**Kick-off: small autonomous underwater vehicle for seabed survey**

Survey contractors and coastal research groups want a torpedo-shaped vehicle that two people can launch from a small boat. It maps the seabed for a full day on its own. We will build 60 a year.

**Performance**
- Rated depth 305 m, sea or fresh water, −2 to 45 °C, IP68.
- Lithium-ion battery, 28.8 V, 105 Ah (3 kWh): 20 hours at a mean load of 150 W.
- Survey speed 1.5 m/s.
- When it stops it must float up by itself, with its radio antennas clear of calm water.

**Handling**
- At most 65 kg, lifted by two people; design the lifting points for 600 N together.
- It must fit a transport case 2.7 m long, 0.3 m wide and 0.4 m high inside.
- The crew changes the battery on a wet deck without tools. It must not go in the wrong way round, and no live contact may be exposed.
- A person beside it must be able to switch everything off by hand, or only the drives.
- It must report a leak in any dry space, and stay findable if its power fails.

**What it must fit**
- Hull diameter 190.5 mm, to suit customers' cradles and our side-scan arrays, which are curved to that size.
- A Doppler log 116 mm across that looks down, and an inertial unit that must hold its alignment to it.
- PC/104 cards; underwater connectors and sensors on M10 x 1 stems.
- An acoustic modem, two hydrophones, a water probe, a depth sensor, and two ports for customers' own sensors.

**Who makes it**
We are an ocean-instrument maker with our own machining, sheet cutting, printing and assembly. Regular suppliers cover casting, forging, extrusion, plastics and rubber moulding, gears, springs, grinding, surface treatment and circuit boards.

The designer's answer:

## What depth and a wet deck ask for

At 305 m the sea presses with 3.07 MPa. On a 160 mm seal that is 3.07 × π × 80² = 62 kN along the hull. On deck the load is 600 N on the handles. The fixed diameter leaves length, wall and layout to choose.

| Choice | Taken | Rejected, and why |
|---|---|---|
| Hull | short sections, each between rings or caps | One 1.4 m tube with a 5 mm wall buckles at 19,400 × (5/92.75)³ = 3.0 MPa, which is the rated depth. Changing the battery would also lay its cells bare. |
| Battery joint | band with over-centre latches | A screwed band needs a tool. |
| Fins | two servos, each turning a pair | Four servos could correct roll, but need four drives round the propeller shaft. |
| Propeller drive | shaft through lip seals | A magnetic coupling at 30 kPa shear and 11 mm radius needs 66 mm of length for 1.5 N m, and bearings in sea water. |

## A hull that parts at the battery

From the nose come a flooded nose, forward end cap, electronics, energy section, data section and tail. The 5 mm wall carries 3.07 × 95.25 / 5 = 58 MPa. The energy hull is 679 mm long and would buckle at about 6 MPa as a plain tube. Three inner ring frames raise that, and two of them give the handle's blind screws depth. Short bays in the data hull and tail have 4 mm.

Five band clamps draw 15° ridges against a flange. Three are screwed and clocked by a dowel. The two beside the battery each have two latches; disc springs hold about 750 N in the band, and a thumb screw locks each lever. The energy section has a cap at each end, so the cells stay sealed. Its contacts mate blind and are dead until both plugs are in. A tapered key on each cap guides it in. Both keys stand to starboard, so with its handle up the section doesn't fit end for end. With its handle down two equal keys would enter, so the aft key is 14 mm wide and the fore slot only 10.2.

## Twenty hours inside a 160 mm bore

Eight bricks in series, each of 30 cells in parallel, give 8 × 30 × 3.6 V × 3.5 Ah = 3.02 kWh. The cells lie lengthwise; a brick is 67.1 mm long and the stack 537 mm. Sprung tie rods clamp the holders' posts, not the cells. Each cell is soldered through a pad on a 0.6 mm neck that acts as its fuse.

Cards, inertial unit and Doppler log take 43 W. Taking a drag coefficient of 0.5 on the hull's section, drag at 1.5 m/s is 16 N, or 25 W. At 50% propeller efficiency the shaft needs 49 W, which is 0.31 N m at 1,500 rpm. With seal drag and 80% drive efficiency that makes about 112 W of the 150 W. The data drive, servos, converter losses and customers' sensors must share the other 38 W; their draw is still to be measured.

## Keeping the sea off a turning shaft

A frameless motor rated at 1.25 N m turns the 130 mm propeller directly. Two lip seals run on a 9 mm track. A 1 mm lip contact with friction 0.1 adds 3.07 × π × 9 × 1 × 0.1 × 4.5 mm = 0.04 N m. Water pushes the shaft inward with 3.07 × π/4 × 9² = 195 N, which the aft bearing takes between shoulder and circlips. A steel ring backs each seal against 1.4 kN.

## Steering round that shaft

A yoke cranked round the propeller shaft joins each pair of fins. At 1.5 m/s and 20° a fin of 0.0055 m² feels about 6 N. Even on a 20 mm lever a pair needs only 0.25 N m. At depth the water presses each fin shaft onto its collar with 3.07 × π/4 × 8² = 154 N, which together with the O-rings adds roughly 0.5 N m of friction. The drive gives 2 N m, 3 at peak, through a 20:60 gear pair. The tail controller limits the servos' current to hold that peak, as their 2 N m stall would give 6 N m at the fins. At peak the tooth load is 3 N m / 30 mm = 100 N. The yoke's corners stop the fins at 25°.

The fins are hard urethane over aluminium spars. The shaft's square sits in metal, so its small faces don't bear on plastic.

## Antennas up, weight down

The mast is potted solid, so it bears no pressure difference. Its leads enter through a sealed stem. Brass plates low on the two chassis discs set buoyancy, and steel discs in the flooded nose give fine trim without opening a seal. Two dowels through the navigation plate align the inertial unit with the Doppler log.

## Pieces, materials, processes

| Pieces | Material | Process and what it asks |
|---|---|---|
| Hull sections, caps, joint rings | aluminium 6061-T6 | turned, so all seals and ridges are round; seats milled afterwards |
| Clamp halves | aluminium 6061-T6 | milled, then turned in pairs |
| Latch levers, toes, trunnions | stainless 316 | milled or sawn |
| Nose | acetal | turned; flooded, so no pressure difference |
| Mast, fins | TPU | moulded; the mast's cores draw along its sweep |
| Cell holders, 960 a year | PC-ABS V0 | moulded with 0.6° draft |
| Bus plates, links | steel DC01, nickel-plated | laser; plated after cutting, to cover the edges |
| Cell insulators, barriers | phenolic laminate | laser; bears soldering heat |
| Fairings, sonar ends, pack and splash covers | PA12 | powder printed; no tools for curved shapes |
| Rails, spacers, runners | aluminium, acetal | sawn from stock |
| Propeller and fin shafts | stainless 316 | turned; propeller seal track ground and hard-chromed |
| Sectors, pinions | phosphor bronze, stainless 303 | hobbed |
| Propeller | PA6-GF30 | moulded; hub cored from the front |

Motor, servos, bearings, seals, cells, cards and sensors are bought. Each aluminium hull section has its own zinc anode on a bare seat.

## Leads across the joints

Power, data and signals run in a tray over the cells and through both blind-mate pairs. Motor and servo leads pass the motor cover in grommets and sleeves. Seven leak probes cover the dry spaces. Pulling one magnet key switches everything off; pulling the other stops only the drives. The pinger has its own cell.

## Building and servicing

The pack is stacked on the front cap's tie rods, slid into its hull, plugged from aft and closed. The fin unit is built aside and screwed to the tail. Its leads are joined outside the tail's front mouth before the navigation plate slides in. The electronics chassis goes in from the front, each lead plugged at the mouth. Every room is then vacuum-tested and the vehicle trimmed in a tank. Unlatching the energy section reaches the ballast and the data drive. It also opens the rooms on both sides to spray, so a splash cover lies over the holes and notches of each chassis disc. Two O-rings hold it, and a hand lifts it off by the hood that clears the data drive's handle. A gap of 0.5 mm stays round its rim.

## Against the memo

| Target | Verdict |
|---|---|
| 305 m, IP68 | To be tested. The weak spots are the tail under the Doppler log, at an estimated 142 MPa, and the forward end cap's wall, at 102 to 169 MPa, against a yield of 240. That leaves out the wall's tapped holes: round the middle one the stress doubles, to as much as 338 MPa. It must be worked out with the edge's true stiffness before release, and the 12 mm wall thickened if it passes yield. |
| 28.8 V, 105 Ah | Met: 8 × 3.6 V, 30 × 3.5 Ah |
| 20 h at 150 W | 20.2 h when new, if every cell gives its rated 3.5 Ah; to be tested. There is no reserve, so a cold or aged pack will fall short; by how much is to be tested too. At the 112 W counted so far, 20 h takes 2.24 kWh, 74% of a new pack: is that enough for the buyer? |
| 1.5 m/s | To be tested; 0.35 N m needed, 1.25 rated |
| 65 kg | Met, 58.5 kg |
| 600 N lift | To be tested. The balance point lies forward, so the front handle takes about 380 N, 95 N on each foot screw. |
| Case | Met, 2,390 × 270 × 338 mm in 2,700 × 300 × 400 |
| 190.5 mm hull | Met, 2 × 95.25 mm |
| Tool-free battery change, one way round, no live contacts | Met by design; the covers' shelter from spray, about 35 N on a lever and 170 N to part the greased seals are to be tested |
| Floats, antennas clear | To be tested; about 0.5 kg buoyant, antennas only some 35 mm up |
| Fresh water | To be tested; it loses 1.4 kg of lift, and removing 13 plates of 91 g returns 1.2. That leaves 0.2 to 0.3 kg, so the antennas ride lower than at sea. If they don't stay clear, weight must be saved near the middle, as taking discs from the nose alone would tip it up |
| −2 to 45 °C | To be tested, above all the heat of cells and cards at 45 °C |
| Hand stops, leak alarm, pinger | Met by design |
| Instruments, guest ports | Met for fit; the inertial unit's alignment to the Doppler log at depth is to be tested |

Three more points stay open. The centre of gravity lies only about 6 mm below the centre of buoyancy, so 0.31 N m of propeller torque heels the vehicle by about 5°, and more at full speed. If the buyer's sonar survey can't bear that, weight must move lower. There is no drop weight, so ascent relies on that small buoyancy, which half a litre of leaked water cancels; one must be added unless the buyer accepts this. And the pack has 480 soldered cell joints, each to be inspected.

The run time of a cold or aged pack, the heel and the drop weight wait for your answer.

design.py (build123d, millimetres) builds the pieces and their assembly, and ends with product, the parts list, where each made piece names the folder of its shop programs. Its other words: bodies: what moves as one, the first standing still; joins: how the copies of a body hold; joints: a tree, each at 0 in the pose drawn; flexible: thin and springy; couples: gears, screws, belts and cables; cables: drawn only; order: each copy with the way it comes from, and how far; show: about six seconds of the product at work; carries: the load of its use; yearly: how many are made in a year; spec: the ratings, loads, sizes and flows of such a product; drives: what moves each axis; balances: it walks, flies, swims or balances. Part 1 of 5:

FILE: design.py
"""Stations (x) run aft from the nose. Heights are counted from the hull's axis, and clock angles from the top toward port."""
import math
from dataclasses import dataclass

from build123d import *


# ---- Hull and its joints
LENGTH = 2390
HULL_R = 95.25
AXIS_Z = 150  # the modem transducer is the lowest point
WALL = 5  # collapses at 6 MPa even without its frames; 305 m is 3.07 MPa
SHORT_WALL = 4  # in the short bays of the data hull and the tail: 72 MPa at 305 m, and collapse at over 12 MPa
BAY_R, SHORT_BAY_R = HULL_R - WALL, HULL_R - SHORT_WALL
MOUTH_R = 80  # seal bores and ring frames
JOINT_X = (174, 338, 885, 1578, 1767)
FLANGE_W = (4, 4, 14, 14, 4)  # the flange between two hull faces carries the depth load
RIDGE_R, NECK_R = 89.5, 85  # the ridge that a clamp grips and the neck behind it
RIDGE_TOP, RIDGE_FOOT = 6.3, 7.5  # a flank of 15 degrees draws the faces together; flanks and faces are anodised but unpainted
CLAMP_OVER = 18  # a clamp reaches this far over each hull section
NECK_END = CLAMP_OVER + 0.2
CLAMP_PLAY = 0.5  # over ridge and neck, and on each side of the split
CLAMP_SCREW_R, CLAMP_SCREW_IN, CLAMP_SEAT = 90.4, 12.7, 12
POCKET_D = 8  # round the head of an M4 cap screw
RINSE_D, RINSE_IN, RINSE_CLOCKS = 2.5, 7, (-70, -35, 0, 35, 70)  # holes along both edges of a wide clamp, counted from a half's crown
DOWEL_D, DOWEL_R, DOWEL_DEEP = 3, 85, 4.6  # one dowel clocks each screwed joint
SPIGOT_R, SPIGOT_BORE_R, SPIGOT_L = MOUTH_R - 0.05, 74, 23
HULL_RING, HULL_GROOVE_R, HULL_GROOVE_W = (150, 3.5), 77.2, 4.8  # piston groove: 2.9% stretch, 19% squeeze
SWAP_GROOVE_R = 77  # 2.7% stretch and 13% squeeze where the energy section is drawn off by hand: 170 N greased
SPIGOT_GROOVES = (5, 13)
RING_WEB, RING_WINDOW_R = 6, 56
CAP_SPIGOT_L, CAP_GROOVES, CAP_WEB = 35, (20, 27), (7, 18)  # the side that stays in the energy hull
CAP_SCREW_CLOCKS = (45, 135, 225, 315)
CAP_FLANGE_R, CAP_MOUTH_R, CAP_MOUTH_L = 86, 81, 16  # the mouth is wider than the O-rings, which so pass the screw holes untouched
GUIDE_CLOCK, GUIDE_W, GUIDE_H, GUIDE_FLOOR, GUIDE_NOSE = 270, (10, 14), 4.5, 84.8, (4, 3.5)  # a tapered key as long as the spigot clocks each battery joint; the aft one is too wide for the fore slot
FORE_X, ELEC_X, ENERGY_X, DATA_X, TAIL_X = (x + w / 2 for x, w in zip(JOINT_X, FLANGE_W))
NOSE_L, FORE_END, ELEC_END, ENERGY_END, DATA_END = (x - w / 2 for x, w in zip(JOINT_X, FLANGE_W))
BAY_RAMP = 3
ELEC_BAYS = ((367, 392), (446, 564), (618, 686), (700, 796), (820, 843))  # thin wall between the frames that take blind screws
ENERGY_BAYS = ((930, 1199), (1213, 1309), (1323, 1448), (1460, 1533))
DATA_BAYS = ((1620, 1738),)
FITTING_CLOCK, SOCKET_WELL_D = 300, 28  # vents and anodes stand to starboard; a well takes a 19 mm socket spanner
VENT_X, VENT_SEAT = (591, 1900), 91  # one for the fore room and one for the aft room
ANODE_X, ANODE_D, ANODE_T, ANODE_SEAT = (808, 1316, 1614, 1835), 14, 6, 92.5  # anodising insulates, so each section has its own on a bare seat

# ---- Over-centre latches of the two wide clamps; a point is counted outward along the split, then up the band
LEVER_W, LEVER_T, LEVER_NOSE_R, LEVER_EYE_R = 13, 3.5, 3.5, 5.5
LEVER_ANGLES = (9, 15.5, 47.5, 50)  # from the split: where its back and its underside reach the band's curve, the finger bevel, the tip
LATCH_PIVOT, LATCH_EYE = (92.2, 7.5), (91, 16.5)  # the screw's line lies 1.2 past the pivot
LATCH_PIN_L, TRUNNION_D, LATCH_SCREW_L, LATCH_SLOT_W = 22, 8, 45, 4.6
LATCH_ROOM, KEEPER_WALL, KEEPER_W, FINGER_D, FINGER_ANGLE = 32, 7, 18, 20, 54
TOE = (10, 4, LEVER_W)
# The springs are pressed 1.5 and have 1 left, of which going over centre takes 0.12. An energy section 0.1 narrower or wider moves the toe by 0.6: 475 to 1025 N.
LATCH_SPRINGS = (10, 1.2, 1.3, 10)  # diameter, thickness and fitted height of a nested pair, pairs: 750 N in the band, 35 N on the lever
LOCK_ANGLE, LOCK_HEAD, LOCK_NECK, LOCK_L = 38, (16, 3.5), (3, 3.8), 9  # a captive thumb screw holds each lever's tail down on the band

# ---- Nose and forward end cap
NOSE_SPIGOT_L, NOSE_BORE_R, NOSE_FLOOR = 10, 73, (12, 20)
NOSE_HOLE_X, NOSE_HOLE_D = 138, 10  # the nose floods and vents
INLET_D, DUCT_D, DUCT_WALL, DUCT_X = 10, 20, 1.5, (5, 162)  # the ram pressure drives water over the probe and out of those holes
FORE_WALL = (40, 52)  # pressure wall, from the cap's front face
STEM_D, STEM_PITCH = 10, 1  # M10 x 1 penetrator stems with a face O-ring
POWER_STEM_D, POWER_STEM_PITCH = 16, 1.5
SMALL_CORD, SMALL_GROOVE_DEEP, SMALL_GROOVE_W = 1.5, 1.15, 2.1
GUEST_PORTS, POWER_PORT = ((-36, 40), (36, 40)), (0, 50)  # y, z on the pressure wall
PROBE_PORT, VACUUM_PORT = (0, 0), (48, 0)
DEPTH_X, DEPTH_CLOCK, DEPTH_D, DEPTH_SEAT = 284, 128, 18, 89  # flush on the flank, where it feels no ram pressure
PINGER_SEAT, FORE_ANODE, TRIM_SEAT = (0, -28), (36, -40), (-28, -46)
WINDOW_X, WINDOW_CLOCKS, WINDOW_D, WINDOW_FLOOR = 238, (111, 249), 66, 86
HYDROPHONE_D, HYDROPHONE_H = 40, 5
BOND_X, BOND_CLOCKS = 245, (83, 277)  # bare screw heads, where a meter finds the hull's metal under the paint
MODEM_X, MODEM_D, MODEM_SEAT = 241, 68, 88.5
KEY_X, KEY_CLOCKS, KEY_SIZE, KEY_CORNER, KEY_FLOOR = 290, (20, 96), (20, 28), 4.2, 91  # the main key, and the key that arms the drives
KEY_WELL_D, KEY_WELL_DEEP, KEY_GROOVE, KEY_PLAY = 16, 7, 2, 0.2  # an O-ring holds the key's plug in its well
MAGNET, REED_R = (8, 5), 69  # grade N42: 3.1 mT at the reed, which closes at 1.2
MAGNET_POCKET_D, MAGNET_COVER = 9, 1.5  # epoxy is poured round the magnet and over it, so that no sea water reaches it
KEY_DRAIN_D, KEY_DRAIN_R = 2.4, 7  # lets the well's water out under the O-ring, clear of the magnet's pocket

# ---- Handles, mast, service port and side-scan arrays
HANDLE_X = (748, 1261, 1868)
HANDLE_SPAN, HANDLE_D, HANDLE_Z, HANDLE_BEND = 110, 15, 149, 22
FOOT_D, FOOT_SEAT, FOOT_H, FOOT_FLOOR, FOOT_SCREW_Y, FOOT_SCREW_SEAT = 40, 93, 14, 8, 14, 5
MAST_X = 418
# Sections of the mast: height, front, back, half width. A slim, swept neck rises from the collar and flares under a head that overhangs it all round.
MAST_COLLAR = ((90, -52, 45, 18.5), (111, -40, 44, 18))
MAST_NECK = (MAST_COLLAR[-1], (116, -37, 45, 14.5), (123, -33, 49, 12.5), (134, -26.5, 59, 12), (144, -20.5, 74, 13), (152, -15.5, 91, 16.5), (158, -12, 105, 23), (162, -11.5, 114, 31), (164, -12.5, 118, 35.5))
MAST_HEAD = (MAST_NECK[-1], (167, -12.5, 122, 37.5), (173, -9.5, 126, 38), (180, -5, 128, 37.5))
MAST_BAND = (MAST_HEAD[-1], (183.5, -3, 128, 37))  # clear, for the lights
MAST_CAP, MAST_CAP_EDGE = (MAST_BAND[-1], (188, -0.5, 127, 36)), 2.5
MAST_SEAM = 0.8  # round the top of its collar
MAST_LEAN = 32  # both its rooms open along the neck's sweep
MAST_WELL = ((116, -31.5, 36, 7), (134, -21, 52, 8), (146, -14, 69, 9.5), (156, -8, 89, 14.5), (163, -4, 104, 24.5), (169, -0.5, 112, 30), (180, 5.5, 121, 33.5))  # the potted room
MAST_SOCKET, MAST_PAD_W = ((90, -49.5, 40, 14.5), (110.5, -35.5, 39, 13)), 10  # the room for its foot, and the pads in it that the screws draw onto the foot
LANYARD_HOLE_X = -36
MAST_FOOT, MAST_SEAT = (62, 16, 16), 94.5
MAST_FOOT_SCREW_X, MAST_SIDE_SCREW_X, MAST_SIDE_SCREW_Z, MAST_SIDE_SEAT = 13, 23, 103, 11
PLUG_D, PLUG_IN, WIRE_WAY_D, STEM_BORE, STEM_COLLAR = 10, 9, 6, 5.5, (12.5, 2)  # plain stems with a piston O-ring
LIGHT_BOARD, LIGHT_END_R, LIGHT_X, BOARD_T = (124, 59), 17, 62, 1.6  # an oval that lies flush in the mast's rim
LEDS, LED_IN, LED_ROOM = 12, 2.4, (3.4, 5.8, 2.2)
LIGHT_WIRES_X, LIGHT_PARTS_X, LIGHT_PARTS, POUR_HOLES = -38, 34, (32, 24, 2.4), ((-14, -19), (14, 19))
ANTENNA = (25, 25, 4)
PORT_X, PORT_PITCH, PORT_SEAT, GUARD_HOLE_D = 591, 34, 92.5, 23
GUARD_SIZE, GUARD_TOP, GUARD_SCREW_Y, GUARD_SCREW_SEAT = (104, 46), 106, 15, 100
SONAR_CLOCKS, SONAR_X, SONAR_W, SONAR_TOP = (104, 256), (417, 795), 46, 110
SONAR_STEM_X, SONAR_TONGUE = 438, (9, 28, 101)  # length, width, top
SONAR_END_L, SONAR_SCREW_IN, SONAR_SCREW_SEAT = 55, 17, 103
SONAR_DOWEL_X, SONAR_DOWEL_D, SONAR_DOWEL_IN, SONAR_SLOT_L = 693, 5, 8, 7  # the stainless stem takes a lengthwise knock (7 kN), and a dowel in a slot a sideways one
SONAR_HOLE_X, SONAR_HOLE_Y, SONAR_FLUTE_D = (455, 530), 17, 5

# ---- Chassis
RAIL, RAIL_Y, RAIL_Z = 10, 50, -40
DECK_T, DECK_W, DECK_GAP = 4, 120, 2
DECK_Z = RAIL_Z + RAIL / 2
DISC_T, DISC_R, DISC_IN = 4, 79.5, 28  # the disc that carries a blind-mate plug, and its depth in the hull
DISC_NOTCHES = ((0, 26, 19), (180, 10, 8), *((clock, 14, 16) for clock in SONAR_CLOCKS))  # clock, width, depth: the hull's own leads lie in them as the disc goes by
MATE_Z, MATE_BASE, MATE_SCREW_Z, MATE_WIRE_D = 35, (44, 44, 4), 16, 14
SPLASH_T, SPLASH_RIM, SPLASH_HOOD, SPLASH_PLUGS, SPLASH_PLUG_L = 1.5, 8, (43, 11, 11.5), ((-20, 2), (20, 2)), 3.8  # the cover on each plug disc; its hood clears the data drive's handle
CARD = (95.9, 90.2)  # PC/104 card
CARD_HOLES = ((-42.9, -40), (-42.9, 40), (42.9, -37.5), (42.9, 36.2))  # PC/104 hole pattern, seen from the parts' side
CARD_X = (393, 493, 593, 693, 793)  # modem, sonar processor, main computer, network switch, power board
STANDOFF_H = 8
ELEC_DECK_SCREWS, DATA_DECK_SCREWS = (360, 515, 670, 825), (1635, 1745)
DOCK_X, DOCK, DOCK_SCREWS = 1672, (104, 80, 20), ((-45, -36), (-45, 36), (45, -36), (45, 36))
LEAK_PROBE = (10, 12, 4)
LEAK_SPOTS = ((270, MOUTH_R), (505, BAY_R), (748, BAY_R), (960, BAY_R), (1500, BAY_R), (1680, SHORT_BAY_R), (1955, SHORT_BAY_R - 0.05))  # station and floor: a probe in every room, wet before 0.1 litre is in

# ---- Ballast
# With its cables, paint and the parts on its boards the vehicle is level and 0.5 kg buoyant in sea water, and floats with its mast out.
# Plates of 91 g are stacked on each plug disc, and reached when the energy section is unlatched. All come out for fresh water.
WEIGHT_R, WEIGHT_W, WEIGHT_TOP, WEIGHT_T = 71, 88, -35, 4
WEIGHT_STUDS, WEIGHT_STUD_L, WEIGHTS = ((-22, -50), (22, -50)), 50, (8, 5)  # fore and aft, of nine places each
TRIM_D, TRIM_T, TRIM_STUD_L, TRIMS = 36, 4, 80, 14  # discs of 32 g, on sixteen places in the flooded nose: they give the fine trim, or make way for a guest sensor, and no seal is opened

# ---- Battery: 8 bricks in series, each of 30 lithium-ion cells 18650 (3.6 V, 3.5 Ah) in parallel
CELL_D, CELL_L, CELL_CAP_D, CELL_PITCH = 18.4, 65, 7.6, 19.6
CELL_ROWS, CELL_LOW = (3, 6, 7, 6, 7, 6), -64
TAG_L, TAG_W, TAG_T, TAG_H = 6, 4, 0.15, 0.5  # the cell's maker welds a nickel tag to each end and folds it back, so that no iron touches the cell
BRICKS, PACK_X = 8, 928  # a holder reaches over each of the hull's three ring frames
BUS_T, BARRIER_T, INSULATOR_T, CELL_BUTTON = 0.3, 0.5, 0.5, 1.2
INSULATOR_HOLE_D, INSULATOR_OVER = 17, 2.8  # its holes keep over 6 from the soldered pads, and its edge stands beyond the bus plate's
BUS_IN = BARRIER_T / 2 + BUS_T
CELL_IN = BUS_IN + TAG_H
BRICK_L = CELL_L + 2 * CELL_IN
HOLDER_IN = CELL_IN + CELL_BUTTON  # the holder ends at the cells' shoulders, so that a venting cell blows out sideways under the bus plate
HOLDER_T, HOLDER_WALL, HOLDER_SIDE, HOLDER_R, POST_D, PROBE_D, DRAFT = 8, 2.3, 70, 78.3, 9.6, 6.1, 0.6
RUNNER_D, RUNNER_R, RUNNER_CLOCKS, RUNNER_BEVEL, RUNNER_RIB = 10, 74.5, (150, 210, 60, 300), 30, 4  # only the runners touch the hull's liner
LINER_T, LINER_R, LINER_X, LINER_ARC = 0.35, MOUTH_R - 0.05, (928, 1462), 358
BUS_R, BUS_W, BUS_TOP = 75, 132, 29
TAB_W, TAB_TOP, LINK_H = 12, 50, 8  # the links are soldered well clear of the holders
BUS_WINDOW_D, PAD_D, SOLDER_HOLE_D, FUSE_W = 11, 4, 1.6, 0.6  # each tag is soldered through a pad, on a neck that melts at about 45 A
TRAY_RAIL, TRAY_RAIL_BRICKS = (3, 15), (0, 3, 5, 7)
PACK_PLATE_T, PACK_PLATE_R, PACK_PLATE_TOP, PACK_NOTCH_W, COUPLER = 3, 73.7, 38, 50, (37, 48)
HOOD_Y, HOOD_TOP, HOOD_SIDE, HOOD_WALL, HOOD_END, HOOD_FOOT = 9, 53, 2.5, 1.5, 3, (7.5, 13.5)  # the cover's hood stands over the tabs, links and fuses
TRAY_Y, TRAY_TOP, TRAY_IN, TRAY_BRIDGE, HOOD_SLOT = 26, 62, 30, 8, (44, 6)  # and the tray on its roof carries the loom
TAP_FUSE, PACK_FUSE, FUSE_Z, PLUS_Z = (3.2, 8), (6.4, 32), 38, 44  # diameter and length; each is soldered to its tab, so that no lead lies ahead of it
EDGE_LIP, EDGE_WALL = 2.5, 1.2  # of the rubber edging in the pack plate's notch
PACK_SPRINGS = (8, 0.4, 0.5, 7)  # diameter, thickness and fitted height of a disc, discs: 150 N on each tie rod, with 0.7 of travel either way
MONITOR, MONITOR_Z, MONITOR_HOLES = (88, 76), -4, ((-39, -33), (-39, 33), (39, -33), (39, 33))
ENERGY_VALVE_Z = -10

# ---- Tail
OGIVE_X, OGIVE_R = 1950, 1100  # the tail is one arc, tangent to the parallel body
TAIL_END, FAIRING_X, FAIRING_END = 2200, 2260, 2358
BELT_R, BELT_X, BELT_BORE_R, BELT_RISE = 64, (1807, 1933), 72, 7.5  # bored off centre, it leaves 10.5 under the Doppler log's seat: 142 MPa at 305 m
FOOT_LAND_END = 1946  # a land keeps the full wall under the aft handle's foot
TAIL_BAY_END, TAIL_STEP_R, TAIL_STEP_END = 2098, 67, 2160
DVL_X, DVL_D, DVL_SEAT, DVL_NECK_D, DVL_TOP, DVL_SCREW_R = 1870, 116, 75, 76, -9, 51
DVL_LEAD_X, DVL_LEAD_Z, DVL_CHANNEL_W = -34, -57, 9  # its lead rises in a channel in the neck's front, inside the neck's diameter
NAV_FRAME_T, NAV_FRAME_DX, NAV_CLOCKS, NAV_SCREW_SEAT = 10, 43.5, (110, 250), 89
NAV_Z, NAV_T, NAV_W, NAV_ENDS = -8, 4, 100, (1816, 2052)
INS_SCREW_Y, INS_DOWEL_DX = 34, 25
DRIVER, DRIVER_X, DRIVER_HOLES = (116, 90), 1990, ((-54, -41), (-54, 41), (54, -41), (54, 41))
TAIL_VALVE_X, TAIL_VALVE_SEAT, RIM_BREAK = 2128, 75, 0.4
TAIL_BORE_R, TAIL_SPIGOT_L, TAIL_GROOVES = 55, 28, (5, 11)
TAIL_RING, TAIL_GROOVE_R, TAIL_GROOVE_W = (103, 2.5), 53.05, 3.4  # 3% stretch, 21% squeeze
TAIL_SCREW_R, TAIL_SCREW_CLOCKS, TAIL_SCREW_SEAT, TAIL_DOWEL_CLOCK = 60.5, (20, 110, 200, 290), 2209, 335
FAIRING_WALL, FAIRING_SEAM, FAIRING_SCREWS = 3, 0.5, ((2272, 45.6), (2345, 20.4))  # station and radius of each head
LAND_R, LAND_END, STERN_R, STERN_END = 41, 2280, 17, 2350
AFT_ANODE_R = 28

# ---- Fins and their drives; heights are radii from the hull's axis
FIN_X, FIN_RANGE, FIN_STOP = 2246, 20, 25
FIN_TIP, FIN_TRAIL, FIN_EDGE, FIN_GAP = 135, 46, 1.2, 1.5
FIN_ROWS = ((36, -46, 15.5), (121, -13, 9), (128, -9.5, 8.4), (133, -4.5, 7.6), (FIN_TIP, 2, 6.6))  # height, leading edge, thickness
SPAR_T, SPAR_BOSS = 3, (12, 5, 13)  # the fin is moulded over a spar; its boss: length, height over the middle, span
SPAR_OUTLINE, SPAR_CORNER = ((-31, 68), (-7, 126), (18, 126), (24, 53), (8, 57), (8, 68)), 3.2
SPAR_KEY_D, SPAR_KEYS = 7, ((-17, 77), (16, 65), (14, 88), (-7, 98), (11, 106), (2, 117))  # holes that the urethane runs through
FIN_SHAFT_D, FIN_SQUARE, YOKE_SQUARE = 8, 6, 5.5
FIN_PILOT_D, FIN_RAMP = 7, 20  # the inner square is cut on a pilot that passes the seals (7.3 inside) untouched; a cone of 20 degrees then opens them
SECTOR_SQUARE = 5.4  # pressed on its shaft, so that the fins have no play but the teeth's 0.3 degrees
FIN_SHAFT_TOP, FIN_SQUARE_L, FIN_SCREW_Z = 82, 14, 75
HUB_IN, HUB_OUT, HUB_R, SECTOR_T = 23, 28.5, 7.5, 4
BRIDGE_X, BRIDGE_W, BRIDGE_WINDOW = (9, 14), 36, (30, 16)  # the yoke is cranked round the propeller shaft
STOP_DX = BRIDGE_X[1] * math.cos(math.radians(FIN_STOP)) + BRIDGE_W / 2 * math.sin(math.radians(FIN_STOP))
CARTRIDGE_D, CARTRIDGE_IN, CARTRIDGE_SEAT, CARTRIDGE_OUT, CARTRIDGE_FLANGE_D = 16, 34.1, 49, 51, 20
BUSH_D, BUSH_L, BUSH_FLANGE_D, BUSH_FLANGE_T = 10, 5.5, 15, 1
FIN_CORD, FIN_GROOVE_R, FIN_GROOVE_W, FIN_GROOVES, CARTRIDGE_GROOVE = 1.8, 5.45, 2.4, (39.7, 43.1), 42.2
GEAR_ROOM_R, GEAR_ROOM_END, YOKE_BORE_R = 46, 2228, 37
YOKE_ROOM, YOKE_ROOM_CORNER, YOKE_ROOM_END = 72, 12, 2254
MODULE, PINION_TEETH, SECTOR_TEETH, SECTOR_SPAN, BACKLASH = 1, 20, 60, 66, 0.08
MESH_ANGLE = 24  # the servo stands beside the propeller shaft
CENTRES = MODULE * (PINION_TEETH + SECTOR_TEETH) / 2
SERVO_X, SERVO_Y = FIN_X - CENTRES * math.cos(math.radians(MESH_ANGLE)), CENTRES * math.sin(math.radians(MESH_ANGLE))
SERVO_CASE, SERVO_DOWN, SERVO_UP, SERVO_OFF, SERVO_EARS, SERVO_HOLES = (35, 15), 21, 8, 10, 48, 42
SERVO_LEAD, SERVO_NUB, LEAD_SLOT_W = (-20, SERVO_CASE[1] / 2, -17), (5, 4), 9  # each servo's lead leaves its side, and slides down an open slot in the pocket's wall
SHELF, SPLINE_Z = 19, (9.5, 13.5)
SPLINE_D, SPLINE_ROOT_D, SPLINE_TEETH, SPLINE_PLAY = 5.9, 5.3, 25, 0.06  # the standard 25-tooth servo spline
PINION_Z = (28.8, 33.7)
FRAME_SIDE, FRAME_LOW, FRAME_STEP = 27, -14, 5
FRAME_SCREWS, FRAME_DOWELS = ((-13, -8), (20, -8), (1, 19)), ((-13, 3), (20, 3))

# ---- Propeller drive
BULKHEAD_X = TAIL_END - TAIL_SPIGOT_L
BULKHEAD_T, BULKHEAD_R, BULKHEAD_SCREW_R, BULKHEAD_CLOCKS, BULKHEAD_DOWEL_CLOCK = 6, 54, 49.7, (45, 135, 225, 315), 90
CAN_R, CAN_X, COVER_T, COVER_SCREW_R, COVER_CLOCKS = 42, 2130, 5, 38.5, (60, 180, 300)
SERVO_WAY_D, SERVO_WAY_CLOCKS, MOTOR_WAY_R, MOTOR_WAY_CLOCKS = 4, (10, 280), 29.9, (180, 0)
LIMBER_D, LIMBER_R = 3.5, 44.3  # drains the gear room to the tail's leak probe
STATOR_D, STATOR_BORE, STACK_L, STACK_END, WINDING_H, ROTOR_D, ROTOR_BORE = 70, 51, 18, 2158, 5, 49.8, 40
SHAFT_D, SHAFT_BODY_D, SHAFT_X, SHAFT_BODY = 10, 12, 2118, (2162, 2308)
BEARING_D, BEARING_W = 26, 8  # 6000
FORE_BEARING_X, TRACK_D, SEAL_W = 2122, 9, 7  # the seals' track is thinner than the bearing's seat, so the bearing passes over it
BACKING_T, BACKING_RECESS = 3.5, (18, 1.6)
KEY_MID, KEY_L, KEY_W, KEY_DEEP = 2147, 16, 3, 1.8  # DIN 6885 A
PROP_X, PROP_SEAT, PROP_END, PROP_PIN_X = 2360, 2372, 2378, 2363
PROP_R, PROP_PITCH, PROP_RAKE, BLADES, PROP_CLOCK, BLADE_X = 65, 100, 8, 3, 26, 9.5
BLADE_ROWS = ((7, 13, 4), (14, 22, 4.5), (22, 27, 4.3), (33, 28, 3.7), (44, 26.5, 3), (54, 23.5, 2.4), (61, 19.5, 1.9), (PROP_R, 14, 1.6))  # radius, chord, thickness
BLADE_CAMBER, BLADE_EDGE = 0.03, 0.6  # of the chord, and the trailing edge's thickness
PROP_HUB_R, PROP_WALL, PROP_SLEEVE, PROP_POCKET_DEEP = (15.5, 7.5), 2.4, 2, 14
ROOT_POCKET, ROOT_POCKET_DEEP = ((-0.8, 7.2), (-2.2, 7.2), (-5, 12.2), (-0.8, 13.2)), 12.5  # cores out the fill from the front
ROOT_LEDGE, ROOT_DRAFT = 0.8, 3  # of the fill ahead of each blade's root

# ---- Where the plugs stand on the boards
POWER_PLUGS = {"battery": (30, 0), "charge": (27, -34), "12 V": (-41, -22), "5 V": (-24, -39), "ports": (-40, 10), "reed": (31, 39), "trunk": (17, 39), "signals": (-2, 39), "light": (-22, 39)}
MONITOR_PLUGS = {"pack": (0, 22), "aft": (-22, 22), "fore": (22, 22), "taps": (-16, -24), "signals": (9, -24), "fore trunk": (25, -24), "aft trunk": (25, -32)}
DRIVER_PLUGS = {"supply": (-50, 22), "signals": (-52, -22), "navigation": (-52, 0), "leak": (-5, 39), "phases": (50, 10), "halls": (36, -39), "rudder": (18, -39), "elevator": (3, -39)}
PHASE_PITCH = 18

COARSE = {3: 0.5, 4: 0.7, 6: 1}
CLEARANCE = {3: 3.4, 4: 4.5, 6: 6.6}
UP = (Align.CENTER, Align.CENTER, Align.MIN)
DOWN = (Align.CENTER, Align.CENTER, Align.MAX)
AFT, FORE, FLIP = Rot(0, 90, 0), Rot(0, -90, 0), Rot(180, 0, 0)  # turn +z aft, forward, down


# ================================================================ Places, outlines and holes
def radial(x, clock, r=0, y=0):
    """A place r from the axis whose z points outward."""
    return Rot(clock, 0, 0) * Pos(x, y, r)


def ogive(x):
    """The tail's radius at a station."""
    return HULL_R - OGIVE_R + math.sqrt(OGIVE_R**2 - (x - OGIVE_X) ** 2)


def outline(points, plane=Plane.XY):
    """A closed sketch. A third number is the radius of the arc that leads to the point, positive clockwise."""
    with BuildSketch(plane) as sketch:
        with BuildLine():
            for a, b in zip(points, [*points[1:], points[0]]):
                if len(b) == 3:
                    RadiusArc(a[:2], b[:2], b[2])
                elif math.dist(a[:2], b) > 1e-6:
                    Line(a[:2], b)
        make_face()
    return sketch.sketch


def backwards(points):
    """The same line, run the other way."""
    back = points[::-1]
    return [back[0][:2], *((*b[:2], -a[2]) if len(a) == 3 else b[:2] for a, b in zip(back, back[1:]))]


def moved(points, by, way=1):
    """A line along an axis, counted from another origin; way = -1 mirrors it."""
    shifted = [(by + way * p[0], p[1], *(way * r for r in p[2:])) for p in points]
    return shifted if way > 0 else backwards(shifted)


def half_section(lines, plane=Plane.XY):
    """The sketch between a turned piece's outside and inside lines; Plane.ZX for an axis along z."""
    outside, inside = lines
    return outline([*outside, *backwards(inside or [(outside[0][0], 0), (outside[-1][0], 0)])], plane)


def groove(start, width, r, floor):
    return [(start, r), (start, floor), (start + width, floor), (start + width, r)]


@dataclass(frozen=True)
class Bore:
    """A drilled hole that runs along -z of its place. A tapped one is drawn at its major diameter; one without depth is a countersink."""
    place: Location
    d: float
    depth: float
    pitch: float = 0
    sink: float = 0
    reamed: bool = False

    @property
    def drill_d(self):
        return round(self.d - self.pitch - 0.2 * self.reamed, 2)

    @property
    def drill_depth(self):
        return self.depth + 2 * self.pitch + 0.6 * self.reamed


def tapped(place, d, depth, pitch=None, sink=0):
    return Bore(place, d, depth, pitch or COARSE[d], sink)


def clear(place, d, depth, sunk=False):
    """Clearance for a screw; countersunk for ISO 10642."""
    return Bore(place, CLEARANCE[d], depth, sink=2.24 * d + 0.2 if sunk else 0)


def dowel_hole(place, depth=DOWEL_DEEP):
    return Bore(place, DOWEL_D, depth, reamed=True)


def slip_hole(place, depth=DOWEL_DEEP):
    """Takes the free end of a dowel."""
    return Bore(place, DOWEL_D + 0.2, depth)


def drill(bores):
    """Cuts these holes, with their drill points and countersinks, in the part that is being built."""
    for bore in bores:
        r, core = bore.d / 2, bore.drill_d / 2
        mouth = [(0, bore.sink / 2), (r - bore.sink / 2, r)] if bore.sink else [(0, r)]
        below = [(-bore.depth, r), (-bore.depth, core), (-bore.drill_depth, core), (-bore.drill_depth - 0.6 * core, 0)] if bore.depth else [(-bore.sink / 2, 0)]
        revolve(bore.place * outline([*mouth, *below, (0, 0)], Plane.ZX), Axis(bore.place), mode=Mode.SUBTRACT)


@dataclass(frozen=True)
class Seat:
    """A milled flat: round, or a rectangle with round corners. Its place lies on its floor; lead is a chamfer at a round one's mouth."""
    place: Location
    length: float
    width: float = 0
    corner: float = 0
    height: float = 12
    lead: float = 0


def spot_face(seats):
    for seat in seats:
        with BuildSketch(Plane(seat.place)) as sketch:
            if seat.width:
                RectangleRounded(seat.length, seat.width, seat.corner)
            else:
                Circle(seat.length / 2)
        extrude(sketch.sketch, seat.height, mode=Mode.SUBTRACT)
        if seat.lead:
            mouth = [(seat.height - seat.lead, seat.length / 2), (seat.height, seat.length / 2 + seat.lead)]
            revolve(seat.place * half_section((mouth, None), Plane.ZX), Axis(seat.place), mode=Mode.SUBTRACT)


def hull_skin(mode, r=HULL_R, z=0):
    """Trims the part that is being built to the hull's cylinder, whose axis lies at height z."""
    with Locations((0, 0, z)):
        Cylinder(r, 1000, rotation=(0, 90, 0), mode=mode)


# ================================================================ Hull sections
CLAMP_END = [(0, RIDGE_R - 0.3), (0.3, RIDGE_R), (RIDGE_TOP, RIDGE_R), (RIDGE_FOOT, NECK_R), (NECK_END, NECK_R), (NECK_END, HULL_R - 0.3), (NECK_END + 0.3, HULL_R)]
LEAD_IN = [(0, MOUTH_R + 1.1), (4, MOUTH_R)]  # 15 degrees, for the O-rings


def tube_lines(start, end, bays=(), mouth=LEAD_IN, bay_r=BAY_R):
    """Outside and inside of a hull tube with a clamp ridge at each end."""
    hollows = [p for a, b in bays for p in ((a, MOUTH_R), (a + BAY_RAMP, bay_r), (b - BAY_RAMP, bay_r), (b, MOUTH_R))]
    return [*CLAMP_END, *moved(CLAMP_END, end - start, -1)], [*mouth, *moved(hollows, -start), *moved(mouth, end - start, -1)]


def end_dowels(length):
    return [slip_hole(Pos(0, 0, DOWEL_R) * FORE), slip_hole(Pos(length, 0, DOWEL_R) * AFT)]


def foot_places(x):
    return [Pos(x + side * HANDLE_SPAN / 2, 0, FOOT_SEAT) for side in (-1, 1)]


def handle_seats(x):
    return [Seat(place, FOOT_D + 0.4) for place in foot_places(x)]


def handle_bores(x):
    return [tapped(place * Pos(0, y, 0), 4, 8.5) for place in foot_places(x) for y in (-FOOT_SCREW_Y, FOOT_SCREW_Y)]


def guide_slot(x, width):
    """Takes the energy section's key, of that width, at a hull's end."""
    return Seat(radial(x, GUIDE_CLOCK, GUIDE_FLOOR - 0.2), 2 * (SPIGOT_L + 4), width + 0.2, 3.2, 11)


SECTION_X = (ELEC_X, ENERGY_X, DATA_X, TAIL_X)
ANODE_SEATS = [Seat(radial(x - start, FITTING_CLOCK, ANODE_SEAT), ANODE_D + 2, height=4) for x, start in zip(ANODE_X, SECTION_X)]
ANODE_BORES = [tapped(seat.place, 4, 7.4) for seat in ANODE_SEATS]
VENT_WELLS = [Seat(radial(x - start, FITTING_CLOCK, VENT_SEAT), SOCKET_WELL_D, height=5) for x, start in zip(VENT_X, (ELEC_X, TAIL_X))]
VENT_BORES = [tapped(well.place, STEM_D, depth, STEM_PITCH) for well, depth in zip(VENT_WELLS, (13.5, 18.5))]


def plug_bores(place):
    """A reamed seat for a stem with a piston O-ring, and the way for its wires."""
    return [Bore(place, PLUG_D, PLUG_IN + 0.5, sink=PLUG_D + 1.2, reamed=True), Bore(place, WIRE_WAY_D, 17)]


NOSE_CURVE = NOSE_L - NECK_END
NOSE_BACK = [*moved(CLAMP_END, NOSE_L, -1)[1:-2], (FORE_X, RIDGE_R), (FORE_X, MOUTH_R - 0.2), (FORE_X + NOSE_SPIGOT_L - 1, MOUTH_R - 0.2), (FORE_X + NOSE_SPIGOT_L, MOUTH_R - 1.2)]
NOSE_INSIDE = [NOSE_FLOOR, (60, 62, 90), (115, NOSE_BORE_R, 143), (FORE_X + NOSE_SPIGOT_L, NOSE_BORE_R)]
NOSE_BORES = [slip_hole(Pos(FORE_X, 0, DOWEL_R) * AFT, 8), *(Bore(radial(NOSE_HOLE_X, clock, HULL_R), NOSE_HOLE_D, 24) for clock in (0, 180)), Bore(FORE, INLET_D, DUCT_X[0] + 1)]
DUCT_SEAT = Seat(Pos(DUCT_X[0], 0, 0) * AFT, DUCT_D - 0.5)
DUCT_L, DUCT_SPIGOT_L, DUCT_SPIGOT_R = DUCT_X[1] - DUCT_X[0], 8, (DUCT_SEAT.length + 0.15) / 2
DUCT_LINES = ([(0, DUCT_SPIGOT_R - 0.4), (1.2, DUCT_SPIGOT_R), (DUCT_SPIGOT_L, DUCT_SPIGOT_R), (DUCT_SPIGOT_L + 0.5, DUCT_D / 2), (DUCT_L, DUCT_D / 2)],
              [(0, DUCT_D / 2 - DUCT_WALL), (DUCT_L, DUCT_D / 2 - DUCT_WALL)])


def make_nose():
    with BuildPart() as nose:
        with BuildSketch():
            with BuildLine():
                EllipticalCenterArc((NOSE_CURVE, 0), NOSE_CURVE, HULL_R, start_angle=90, arc_size=90)
                Polyline((NOSE_CURVE, HULL_R), *NOSE_BACK[1:], (NOSE_BACK[-1][0], 0), (0, 0))
            make_face()
        revolve(axis=Axis.X)
        revolve(half_section((NOSE_INSIDE, None)), Axis.X, mode=Mode.SUBTRACT)
        spot_face([DUCT_SEAT])
        drill(NOSE_BORES)
    return nose.part


def make_probe_duct():
    with BuildPart() as duct:
        revolve(half_section(DUCT_LINES, Plane.ZX), Axis.Z)
    return duct.part


def on_wall(yz):
    """A place on the wet face of the forward end cap's pressure wall."""
    return Pos(FORE_WALL[0], *yz) * FORE


FORE_L = FORE_END - FORE_X
FORE_LINES = (tube_lines(FORE_X, FORE_END)[0],
              [*LEAD_IN, (FORE_WALL[0], MOUTH_R), (FORE_WALL[0], 0), (FORE_WALL[1], 0), (FORE_WALL[1], MOUTH_R), *moved(LEAD_IN, FORE_L, -1)])
WINDOW_SEATS = [Seat(radial(WINDOW_X - FORE_X, clock, WINDOW_FLOOR), WINDOW_D) for clock in WINDOW_CLOCKS]
MODEM_FLAT = Seat(radial(MODEM_X - FORE_X, 180, MODEM_SEAT), MODEM_D + 2)
KEY_POCKETS = [Seat(radial(KEY_X - FORE_X, clock, KEY_FLOOR), *KEY_SIZE, KEY_CORNER) for clock in KEY_CLOCKS]
KEY_WELLS = [Seat(pocket.place * Pos(0, 0, -KEY_WELL_DEEP), KEY_WELL_D, height=KEY_WELL_DEEP, lead=0.6) for pocket in KEY_POCKETS]
DEPTH_WELL = Seat(radial(DEPTH_X - FORE_X, DEPTH_CLOCK, DEPTH_SEAT), DEPTH_D + 0.4, height=7)
FORE_SEATS = [*WINDOW_SEATS, MODEM_FLAT, *KEY_POCKETS, *KEY_WELLS, DEPTH_WELL]
BOND_PLACES = [radial(BOND_X - FORE_X, clock, HULL_R) for clock in BOND_CLOCKS]
FORE_BORES = [dowel_hole(Pos(0, 0, DOWEL_R) * FORE), end_dowels(FORE_L)[1],
              *(tapped(on_wall(yz), STEM_D, 14.5, STEM_PITCH) for yz in (*GUEST_PORTS, PROBE_PORT, VACUUM_PORT)),
              tapped(on_wall(POWER_PORT), POWER_STEM_D, 15.5, POWER_STEM_PITCH),
              *(tapped(on_wall(yz), 4, 7.4) for yz in (PINGER_SEAT, FORE_ANODE, TRIM_SEAT)),
              *(tapped(seat.place, STEM_D, 11, STEM_PITCH) for seat in (*WINDOW_SEATS, MODEM_FLAT)), tapped(DEPTH_WELL.place, STEM_D, 11.5, STEM_PITCH),
              *(tapped(place, 3, 9, sink=6.9) for place in BOND_PLACES)]


def make_forward_end_cap():
    with BuildPart() as cap:
        revolve(half_section(FORE_LINES), Axis.X)
        spot_face(FORE_SEATS)
        drill(FORE_BORES)
    return cap.part


ELEC_LINES = tube_lines(ELEC_X, ELEC_END, ELEC_BAYS)
MAST_FLAT = Seat(Pos(MAST_X - ELEC_X, 0, MAST_SEAT), MAST_FOOT[0] + 4, MAST_FOOT[1] + 4, 6)
PORT_SEATS = [Seat(Pos(PORT_X - ELEC_X + side * PORT_PITCH / 2, 0, PORT_SEAT), SOCKET_WELL_D) for side in (-1, 1)]
ELEC_SEATS = [MAST_FLAT, *PORT_SEATS, *handle_seats(HANDLE_X[0] - ELEC_X), guide_slot(ELEC_END - ELEC_X, GUIDE_W[0]), ANODE_SEATS[0], VENT_WELLS[0]]
SONAR_SCREW_X = (SONAR_X[0] - SONAR_SCREW_IN, SONAR_X[1] + SONAR_SCREW_IN)
SONAR_DOWELS = [Bore(radial(SONAR_DOWEL_X - ELEC_X, clock, HULL_R), SONAR_DOWEL_D, SONAR_DOWEL_IN, reamed=True) for clock in SONAR_CLOCKS]
ELEC_BORES = [end_dowels(0)[0], *handle_bores(HANDLE_X[0] - ELEC_X), *plug_bores(MAST_FLAT.place), *SONAR_DOWELS, ANODE_BORES[0], VENT_BORES[0],
              *(tapped(MAST_FLAT.place * Pos(side * MAST_FOOT_SCREW_X, 0, 0), 4, 10) for side in (-1, 1)),
              *(tapped(seat.place, STEM_D, 15, STEM_PITCH) for seat in PORT_SEATS),
              *(tapped(Pos(PORT_X - ELEC_X, side * GUARD_SCREW_Y, HULL_R), 4, 9) for side in (-1, 1)),
              *(tapped(radial(x - ELEC_X, clock, HULL_R), 4, 9.6) for clock in SONAR_CLOCKS for x in SONAR_SCREW_X),
              *(bore for clock in SONAR_CLOCKS for bore in plug_bores(radial(SONAR_STEM_X - ELEC_X, clock, HULL_R)))]


def make_electronics_hull():
    with BuildPart() as hull:
        revolve(half_section(ELEC_LINES), Axis.X)
        spot_face(ELEC_SEATS)
        drill(ELEC_BORES)
    return hull.part


ENERGY_L = ENERGY_END - ENERGY_X
ENERGY_MOUTH = [(0, CAP_MOUTH_R + 0.4), (0.4, CAP_MOUTH_R), (CAP_MOUTH_L, CAP_MOUTH_R), (CAP_MOUTH_L + 3.7, MOUTH_R)]  # the 15 degree lead-in lies behind the screw holes
ENERGY_LINES = tube_lines(ENERGY_X, ENERGY_END, ENERGY_BAYS, ENERGY_MOUTH)
ENERGY_SEATS = [*handle_seats(HANDLE_X[1] - ENERGY_X), ANODE_SEATS[1]]
CAP_SCREW_PLACES = [radial(x, clock, NECK_R) for x in (CLAMP_SCREW_IN, ENERGY_L - CLAMP_SCREW_IN) for clock in CAP_SCREW_CLOCKS]
ENERGY_BORES = [*handle_bores(HANDLE_X[1] - ENERGY_X), ANODE_BORES[1], *(clear(place, 4, 6, sunk=True) for place in CAP_SCREW_PLACES)]


def make_energy_hull():
    with BuildPart() as hull:
        revolve(half_section(ENERGY_LINES), Axis.X)
        spot_face(ENERGY_SEATS)
        drill(ENERGY_BORES)
    return hull.part


DATA_LINES = tube_lines(DATA_X, DATA_END, DATA_BAYS, bay_r=SHORT_BAY_R)
DATA_SEATS = [guide_slot(0, GUIDE_W[1]), ANODE_SEATS[2]]
DATA_BORES = [end_dowels(DATA_END - DATA_X)[1], ANODE_BORES[2]]


def make_data_hull():
    with BuildPart() as hull:
        revolve(half_section(DATA_LINES), Axis.X)
        spot_face(DATA_SEATS)
        drill(DATA_BORES)
    return hull.part


def spigot(half_flange, length, grooves, root=((0, RIDGE_R), (0, SPIGOT_R)), floor=HULL_GROOVE_R):
    """From the rim of a flange to the end of a spigot with two O-ring grooves."""
    line = [*root, *(p for start in grooves for p in groove(start, HULL_GROOVE_W, SPIGOT_R, floor)), (length - 1, SPIGOT_R), (length, SPIGOT_R - 0.6)]
    return moved(line, half_flange)


RING_HALF = FLANGE_W[1] / 2
RING_SPIGOT = spigot(RING_HALF, SPIGOT_L, SPIGOT_GROOVES)
RING_BORE = [(RING_WEB / 2, RING_WINDOW_R), (RING_WEB / 2, SPIGOT_BORE_R), (RING_HALF + SPIGOT_L, SPIGOT_BORE_R)]
RING_LINES = ([*moved(RING_SPIGOT, 0, -1), *RING_SPIGOT], [*moved(RING_BORE, 0, -1), *RING_BORE])
REED_PLACES = [radial(-RING_WEB / 2, clock, REED_R) * FORE for clock in KEY_CLOCKS]
RING_BORES = [dowel_hole(Pos(-RING_HALF, 0, DOWEL_R) * FORE, 5), *(tapped(place, 6, 8.5) for place in REED_PLACES),
              *(clear(Pos(-RING_WEB / 2, y, RAIL_Z) * FORE, 4, 7) for y in (-RAIL_Y, RAIL_Y))]


def make_joint_ring():
    with BuildPart() as ring:
        revolve(half_section(RING_LINES), Axis.X)
        drill(RING_BORES)
    return ring.part


CAP_HALF = FLANGE_W[2] / 2
CAP_OUTER, CAP_INNER = (CAP_HALF + x for x in CAP_WEB)
CAP_COLLAR_R = CAP_MOUTH_R - 0.05
CAP_COLLAR = ((0, CAP_FLANGE_R), (0, CAP_COLLAR_R), (CAP_MOUTH_L - 0.5, CAP_COLLAR_R), (CAP_MOUTH_L + 0.5, SPIGOT_R))
CAP_LINES = ([*moved(spigot(CAP_HALF, SPIGOT_L, SPIGOT_GROOVES, ((0, CAP_FLANGE_R), (0, SPIGOT_R)), SWAP_GROOVE_R), 0, -1), *spigot(CAP_HALF, CAP_SPIGOT_L, CAP_GROOVES, CAP_COLLAR)],
             [(-CAP_HALF - SPIGOT_L, SPIGOT_BORE_R), (CAP_OUTER, SPIGOT_BORE_R), (CAP_OUTER, 0), (CAP_INNER, 0), (CAP_INNER, SPIGOT_BORE_R),
              (CAP_HALF + CAP_SPIGOT_L - 1, SPIGOT_BORE_R), (CAP_HALF + CAP_SPIGOT_L, SPIGOT_BORE_R + 1)])
LATTICE = [((k - (n - 1) / 2) * CELL_PITCH, CELL_LOW + row * CELL_PITCH * math.sqrt(3) / 2) for row, n in enumerate(CELL_ROWS) for k in range(n)]
RODS = [LATTICE[k] for k in (4, 7, 29, 34)]  # four places of the lattice take the tie rods
PROBE_WELL = LATTICE[25]  # and the middle one the pack's thermistor
CELLS = [yz for yz in LATTICE if yz not in (*RODS, PROBE_WELL)]
SOCKET_PLACE, CAP_VALVE_PLACE = Pos(CAP_OUTER, 0, MATE_Z) * FORE, Pos(CAP_OUTER, 0, ENERGY_VALVE_Z) * FORE
MATE_SCREWS = [Pos(side * MATE_SCREW_Z, 0, 0) for side in (-1, 1)]
GUIDE_SEATS = [Seat(radial(0, side * GUIDE_CLOCK, GUIDE_FLOOR), 2 * CAP_HALF + 8, width + 0.05, 3.2, 2) for side, width in zip((1, -1), GUIDE_W)]  # for the fore cap's key, and the aft cap's
CAP_BORES = [*(tapped(seat.place, 3, 6.5) for seat in GUIDE_SEATS), Bore(SOCKET_PLACE, MATE_WIRE_D, 12), tapped(CAP_VALVE_PLACE, STEM_D, 13.5, STEM_PITCH),
             *(tapped(SOCKET_PLACE * place, 4, 7.2) for place in MATE_SCREWS),
             *(tapped(Pos(CAP_INNER, *yz) * AFT, 4, 7.2) for yz in RODS),
             *(tapped(radial(CAP_HALF + CLAMP_SCREW_IN, clock, CAP_COLLAR_R), 4, 9.6) for clock in CAP_SCREW_CLOCKS)]


def make_energy_end_cap():
    with BuildPart() as cap:
        revolve(half_section(CAP_LINES), Axis.X)
        spot_face(GUIDE_SEATS)
        drill(CAP_BORES)
    return cap.part


GUIDE_BORES = [clear(Pos(0, 0, GUIDE_H), 3, GUIDE_H + 1, sunk=True)]


def guide_outline(width):
    tip, back, (nose_l, nose_in) = -CAP_HALF - SPIGOT_L, CAP_HALF - 0.3, GUIDE_NOSE
    side = [(tip, width / 2 - nose_in), (tip + nose_l, width / 2), (back, width / 2)]
    return outline([*((x, -y) for x, y in side), *side[::-1]])

def guide_key(width):
    """Is in its slot 19 from home, before the O-rings grip and the contacts meet. Both keys stand to starboard and differ in width, so the section won't go in end for end"""
    with BuildPart() as key:
        extrude(guide_outline(width), GUIDE_H)
        drill(GUIDE_BORES)
    return key.part


def make_guide_key():  # on the fore cap
    return guide_key(GUIDE_W[0])


def make_wide_guide_key():  # on the aft cap
    return guide_key(GUIDE_W[1])


def clamp_lines(flange):
    """The section of a band clamp."""
    flank = lambda r: flange / 2 + RIDGE_TOP + (RIDGE_R - r) * (RIDGE_FOOT - RIDGE_TOP) / (RIDGE_R - NECK_R)
    edge, lip, channel = flange / 2 + CLAMP_OVER, NECK_R + CLAMP_PLAY, RIDGE_R + CLAMP_PLAY
    outside, inside = [(edge - 0.4, HULL_R), (edge, HULL_R - 0.4)], [(flank(channel), channel), (flank(lip), lip), (edge, lip)]
    return [*moved(outside, 0, -1), *outside], [*moved(inside, 0, -1), *inside]


def clamp_screws(flange):
    return [Pos(side * (flange / 2 + CLAMP_SCREW_IN), CLAMP_SCREW_R, CLAMP_SEAT) for side in (-1, 1)]


def clamp_pockets(flange, d):
    """Pockets of width d that are open outward."""
    return [Seat(place * Pos(0, 3, 0), d, d + 6, d / 2 - 0.05, 30) for place in clamp_screws(flange)]


def clamp_ends(flange, y):
    return [Pos(side * (flange / 2 + CLAMP_SCREW_IN), y, CLAMP_PLAY) * FLIP for side in (-1, 1)]


def clamp_bores(flange):
    return [*(clear(end, 4, CLAMP_SEAT) for end in clamp_ends(flange, CLAMP_SCREW_R)), *(tapped(end, 4, 9) for end in clamp_ends(flange, -CLAMP_SCREW_R))]


NARROW_FLANGE, WIDE_FLANGE = FLANGE_W[0], FLANGE_W[2]
NARROW_CLAMP = (NARROW_FLANGE, clamp_pockets(NARROW_FLANGE, POCKET_D + 0.3), clamp_bores(NARROW_FLANGE))
WIDE_EDGE = WIDE_FLANGE / 2 + CLAMP_OVER
HALF_ENDS = (Rot(0, 0, 0), Rot(0, 0, 180))


def end_cuts(width, start, end, floor=83):
    """The same cut in both ends of a half, from start to end above the split."""
    return [Seat(turn * Pos(0, floor, (start + end) / 2) * Rot(-90, 0, 0), width, end - start, 2.2, HULL_R - floor) for turn in HALF_ENDS]


RINSE_BORES = [Bore(radial(side * (WIDE_EDGE - RINSE_IN), clock, HULL_R), RINSE_D, 11, sink=4) for clock in RINSE_CLOCKS for side in (-1, 1)]
PIN_PLACES = [turn * Pos(0, *LATCH_PIVOT) * way * Pos(0, 0, WIDE_EDGE) for turn in HALF_ENDS for way in (AFT, FORE)]
GUIDE_NOTCH = Bore(Pos(WIDE_EDGE, 0, NECK_R - 6) * AFT, 26, 2 * WIDE_EDGE + 0.3)  # clears either guide key
LATCH_HALF = (WIDE_FLANGE, end_cuts(LEVER_W + 0.3, -3, LATCH_ROOM),
              [GUIDE_NOTCH, *RINSE_BORES, *(dowel_hole(place, WIDE_EDGE - LEVER_W / 2 + 0.5) for place in PIN_PLACES), *(Bore(radial(0, side * (90 - FINGER_ANGLE), HULL_R), FINGER_D, 7) for side in (-1, 1)),
               *(tapped(radial(0, side * (90 - LOCK_ANGLE), HULL_R), 4, 7) for side in (-1, 1))])
KEEPER_HALF = (WIDE_FLANGE, [*end_cuts(KEEPER_W, KEEPER_WALL, LATCH_ROOM), *end_cuts(LATCH_SLOT_W, -3, KEEPER_WALL + 3, 87), *end_cuts(POCKET_D, LATCH_ROOM - 4, 44, LATCH_EYE[0] - POCKET_D / 2)], RINSE_BORES)


def clamp_half(flange, pockets, bores):
    """Half a band clamp, standing as an arch."""
    with BuildPart() as clamp:
        revolve(half_section(clamp_lines(flange)), Axis.X)
        split(bisect_by=Plane.XY.offset(CLAMP_PLAY))
        spot_face(pockets)
        drill(bores)
    return clamp.part


def make_clamp_half():  # screw pockets in one end, tapped holes in the other
    return clamp_half(*NARROW_CLAMP)


def make_keeper_half():  # the port half of a wide clamp: a latch's toe drops behind the wall at each end
    return clamp_half(*KEEPER_HALF)


def make_latch_half():  # the starboard half: a lever at each end, a tapped hole for its lock screw, and a finger hole at its tip
    return clamp_half(*LATCH_HALF)


def polar(r, angle, centre=(0, 0)):
    return centre[0] + r * math.cos(math.radians(angle)), centre[1] + r * math.sin(math.radians(angle))


def lever_outline():
    """A nose round the pivot, an eye round the trunnion, and a tail that lies on the band."""
    (back, belly, bevel, tip), top = LEVER_ANGLES, HULL_R + LEVER_T
    nose, eye = (lambda angle: polar(LEVER_NOSE_R, angle, LATCH_PIVOT)), (lambda angle: polar(LEVER_EYE_R, angle, LATCH_EYE))
    with BuildSketch() as lever:
        add(outline([(*nose(345), -LEVER_NOSE_R), polar(top, back), (*polar(top, tip), -top), polar(top - 1.5, tip), polar(HULL_R, bevel), (*polar(HULL_R, belly), HULL_R),
                     eye(140), (*eye(200), -LEVER_EYE_R), nose(201)]))
        fillet(lever.vertices().sort_by_distance(polar(HULL_R, belly))[0], 6.5)
    return lever.sketch


LEVER_FORK = Seat(Pos(LATCH_EYE[0] - LEVER_EYE_R - 0.3, LATCH_EYE[1] - 4, 0) * AFT, LATCH_SLOT_W, 23, 2.2, 13.5)
LOCK_PLACE = Rot(0, 0, LOCK_ANGLE) * Pos(HULL_R + LEVER_T, 0, 0) * AFT
LEVER_BORES = [*(Bore(Pos(*centre, LEVER_W / 2), d + 0.05, LEVER_W + 1) for centre, d in ((LATCH_PIVOT, DOWEL_D), (LATCH_EYE, TRUNNION_D))),
               tapped(LOCK_PLACE, 4, LEVER_T + 1.5)]  # this thread only keeps the lock screw captive


def make_latch_lever():
    """Unlocked and lifted by a finger, it slackens the screw by 6, and the toe swings out of its keeper."""
    with BuildPart() as lever:
        extrude(lever_outline(), LEVER_W / 2, both=True)
        spot_face([LEVER_FORK])
        drill(LEVER_BORES)
    return lever.part


TRUNNION_BORES = [tapped(Pos(0, -TRUNNION_D / 2, 0) * Rot(90, 0, 0), 4, TRUNNION_D + 1.5)]
TOE_BORES = [clear(Pos(0, -TOE[1] / 2, 0) * Rot(90, 0, 0), 4, TOE[1] + 1)]


def make_latch_trunnion():
    with BuildPart() as trunnion:
        Cylinder(TRUNNION_D / 2, LEVER_W)
        drill(TRUNNION_BORES)
    return trunnion.part


def make_latch_toe():
    with BuildPart() as toe:
        Box(*TOE)
        drill(TOE_BORES)
    return toe.part


def tail_inside():
    bay_r = ogive(TAIL_BAY_END) - SHORT_WALL
    line = [(BELT_X[0] - BAY_RAMP, MOUTH_R), (BELT_X[0], BELT_R), (BELT_X[1], BELT_R), (BELT_X[1] + BAY_RAMP, FOOT_SEAT - WALL), (FOOT_LAND_END, FOOT_SEAT - WALL),
            (FOOT_LAND_END + BAY_RAMP, SHORT_BAY_R), (OGIVE_X, SHORT_BAY_R), (TAIL_BAY_END, bay_r, OGIVE_R - SHORT_WALL),
            (TAIL_BAY_END + bay_r - TAIL_STEP_R, TAIL_STEP_R), (TAIL_STEP_END, TAIL_STEP_R), (TAIL_STEP_END + TAIL_STEP_R - TAIL_BORE_R, TAIL_BORE_R),
            (TAIL_END - 3.7, TAIL_BORE_R), (TAIL_END, TAIL_BORE_R + 1)]
    return [*LEAD_IN, *moved(line, -TAIL_X)]


TAIL_LINES = ([*CLAMP_END, (OGIVE_X - TAIL_X, HULL_R), (TAIL_END - TAIL_X, ogive(TAIL_END), OGIVE_R)], tail_inside())
DVL_PLACE = radial(DVL_X - TAIL_X, 180, DVL_SEAT)
DVL_SCREWS = [Rot(0, 0, angle) * Pos(DVL_SCREW_R, 0, 0) for angle in (45, 135, 225, 315)]
NAV_SEATS = [Seat(radial(DVL_X - TAIL_X + side * NAV_FRAME_DX, clock, NAV_SCREW_SEAT), POCKET_D) for clock in NAV_CLOCKS for side in (-1, 1)]
TAIL_VALVE_WELL = Seat(Pos(TAIL_VALVE_X - TAIL_X, 0, TAIL_VALVE_SEAT), SOCKET_WELL_D)
TAIL_WELLS = [TAIL_VALVE_WELL, *NAV_SEATS, VENT_WELLS[1], Seat(DVL_PLACE, DVL_D + 0.4, height=21)]  # a hand meets their rims, so these are broken
TAIL_SEATS = [*handle_seats(HANDLE_X[2] - TAIL_X), ANODE_SEATS[3], *TAIL_WELLS, Seat(DVL_PLACE * Pos(0, 0, -23), DVL_NECK_D + 0.2, height=23)]
TAIL_BORES = [end_dowels(0)[0], *handle_bores(HANDLE_X[2] - TAIL_X), tapped(TAIL_VALVE_WELL.place, STEM_D, 10.5, STEM_PITCH), ANODE_BORES[3], VENT_BORES[1],
              *(tapped(DVL_PLACE * place, 4, 7.2) for place in DVL_SCREWS), *(clear(seat.place, 4, 21) for seat in NAV_SEATS),
              *(tapped(radial(TAIL_END - TAIL_X, clock, TAIL_SCREW_R) * AFT, 4, 8.5) for clock in TAIL_SCREW_CLOCKS),
              slip_hole(radial(TAIL_END - TAIL_X, TAIL_DOWEL_CLOCK, TAIL_SCREW_R) * AFT)]


def tail_skin(x):
    """The tail housing's radius so far behind its front face."""
    return ogive(max(TAIL_X + x, OGIVE_X))


def on_rim(point, well):
    local = Plane(well.place).to_local_coords(point)
    return local.Z > 0 and abs(math.hypot(local.X, local.Y) - well.length / 2) < 0.01 and abs(math.hypot(point.Y, point.Z) - tail_skin(point.X)) < 0.01


def make_tail_housing():
    with BuildPart() as tail:
        revolve(half_section(TAIL_LINES), Axis.X)
        with Locations((sum(BELT_X) / 2 - TAIL_X, 0, BELT_RISE)):
            Cylinder(BELT_BORE_R, BELT_X[1] - BELT_X[0] + 4 * BAY_RAMP, rotation=(0, 90, 0), mode=Mode.SUBTRACT)
        spot_face(TAIL_SEATS)
        chamfer([edge for edge in tail.edges() if any(on_rim(edge @ 0.5, well) for well in TAIL_WELLS)], RIM_BREAK)
        drill(TAIL_BORES)
    return tail.part


# ================================================================ Fittings on the hull
def make_handle_bar():
    half, leg = HANDLE_SPAN / 2, HANDLE_Z - FOOT_SEAT - FOOT_FLOOR
    with BuildPart() as bar:
        with BuildLine(Plane.XZ):
            FilletPolyline((-half, 0), (-half, leg), (half, leg), (half, 0), radius=HANDLE_BEND)
        with BuildSketch(Plane((-half, 0, 0))):
            Circle(HANDLE_D / 2)
        sweep()
        drill(BAR_BORES)
    return bar.part


BAR_BORES = [tapped(Pos(side * HANDLE_SPAN / 2, 0, 0) * FLIP, 6, 14) for side in (-1, 1)]
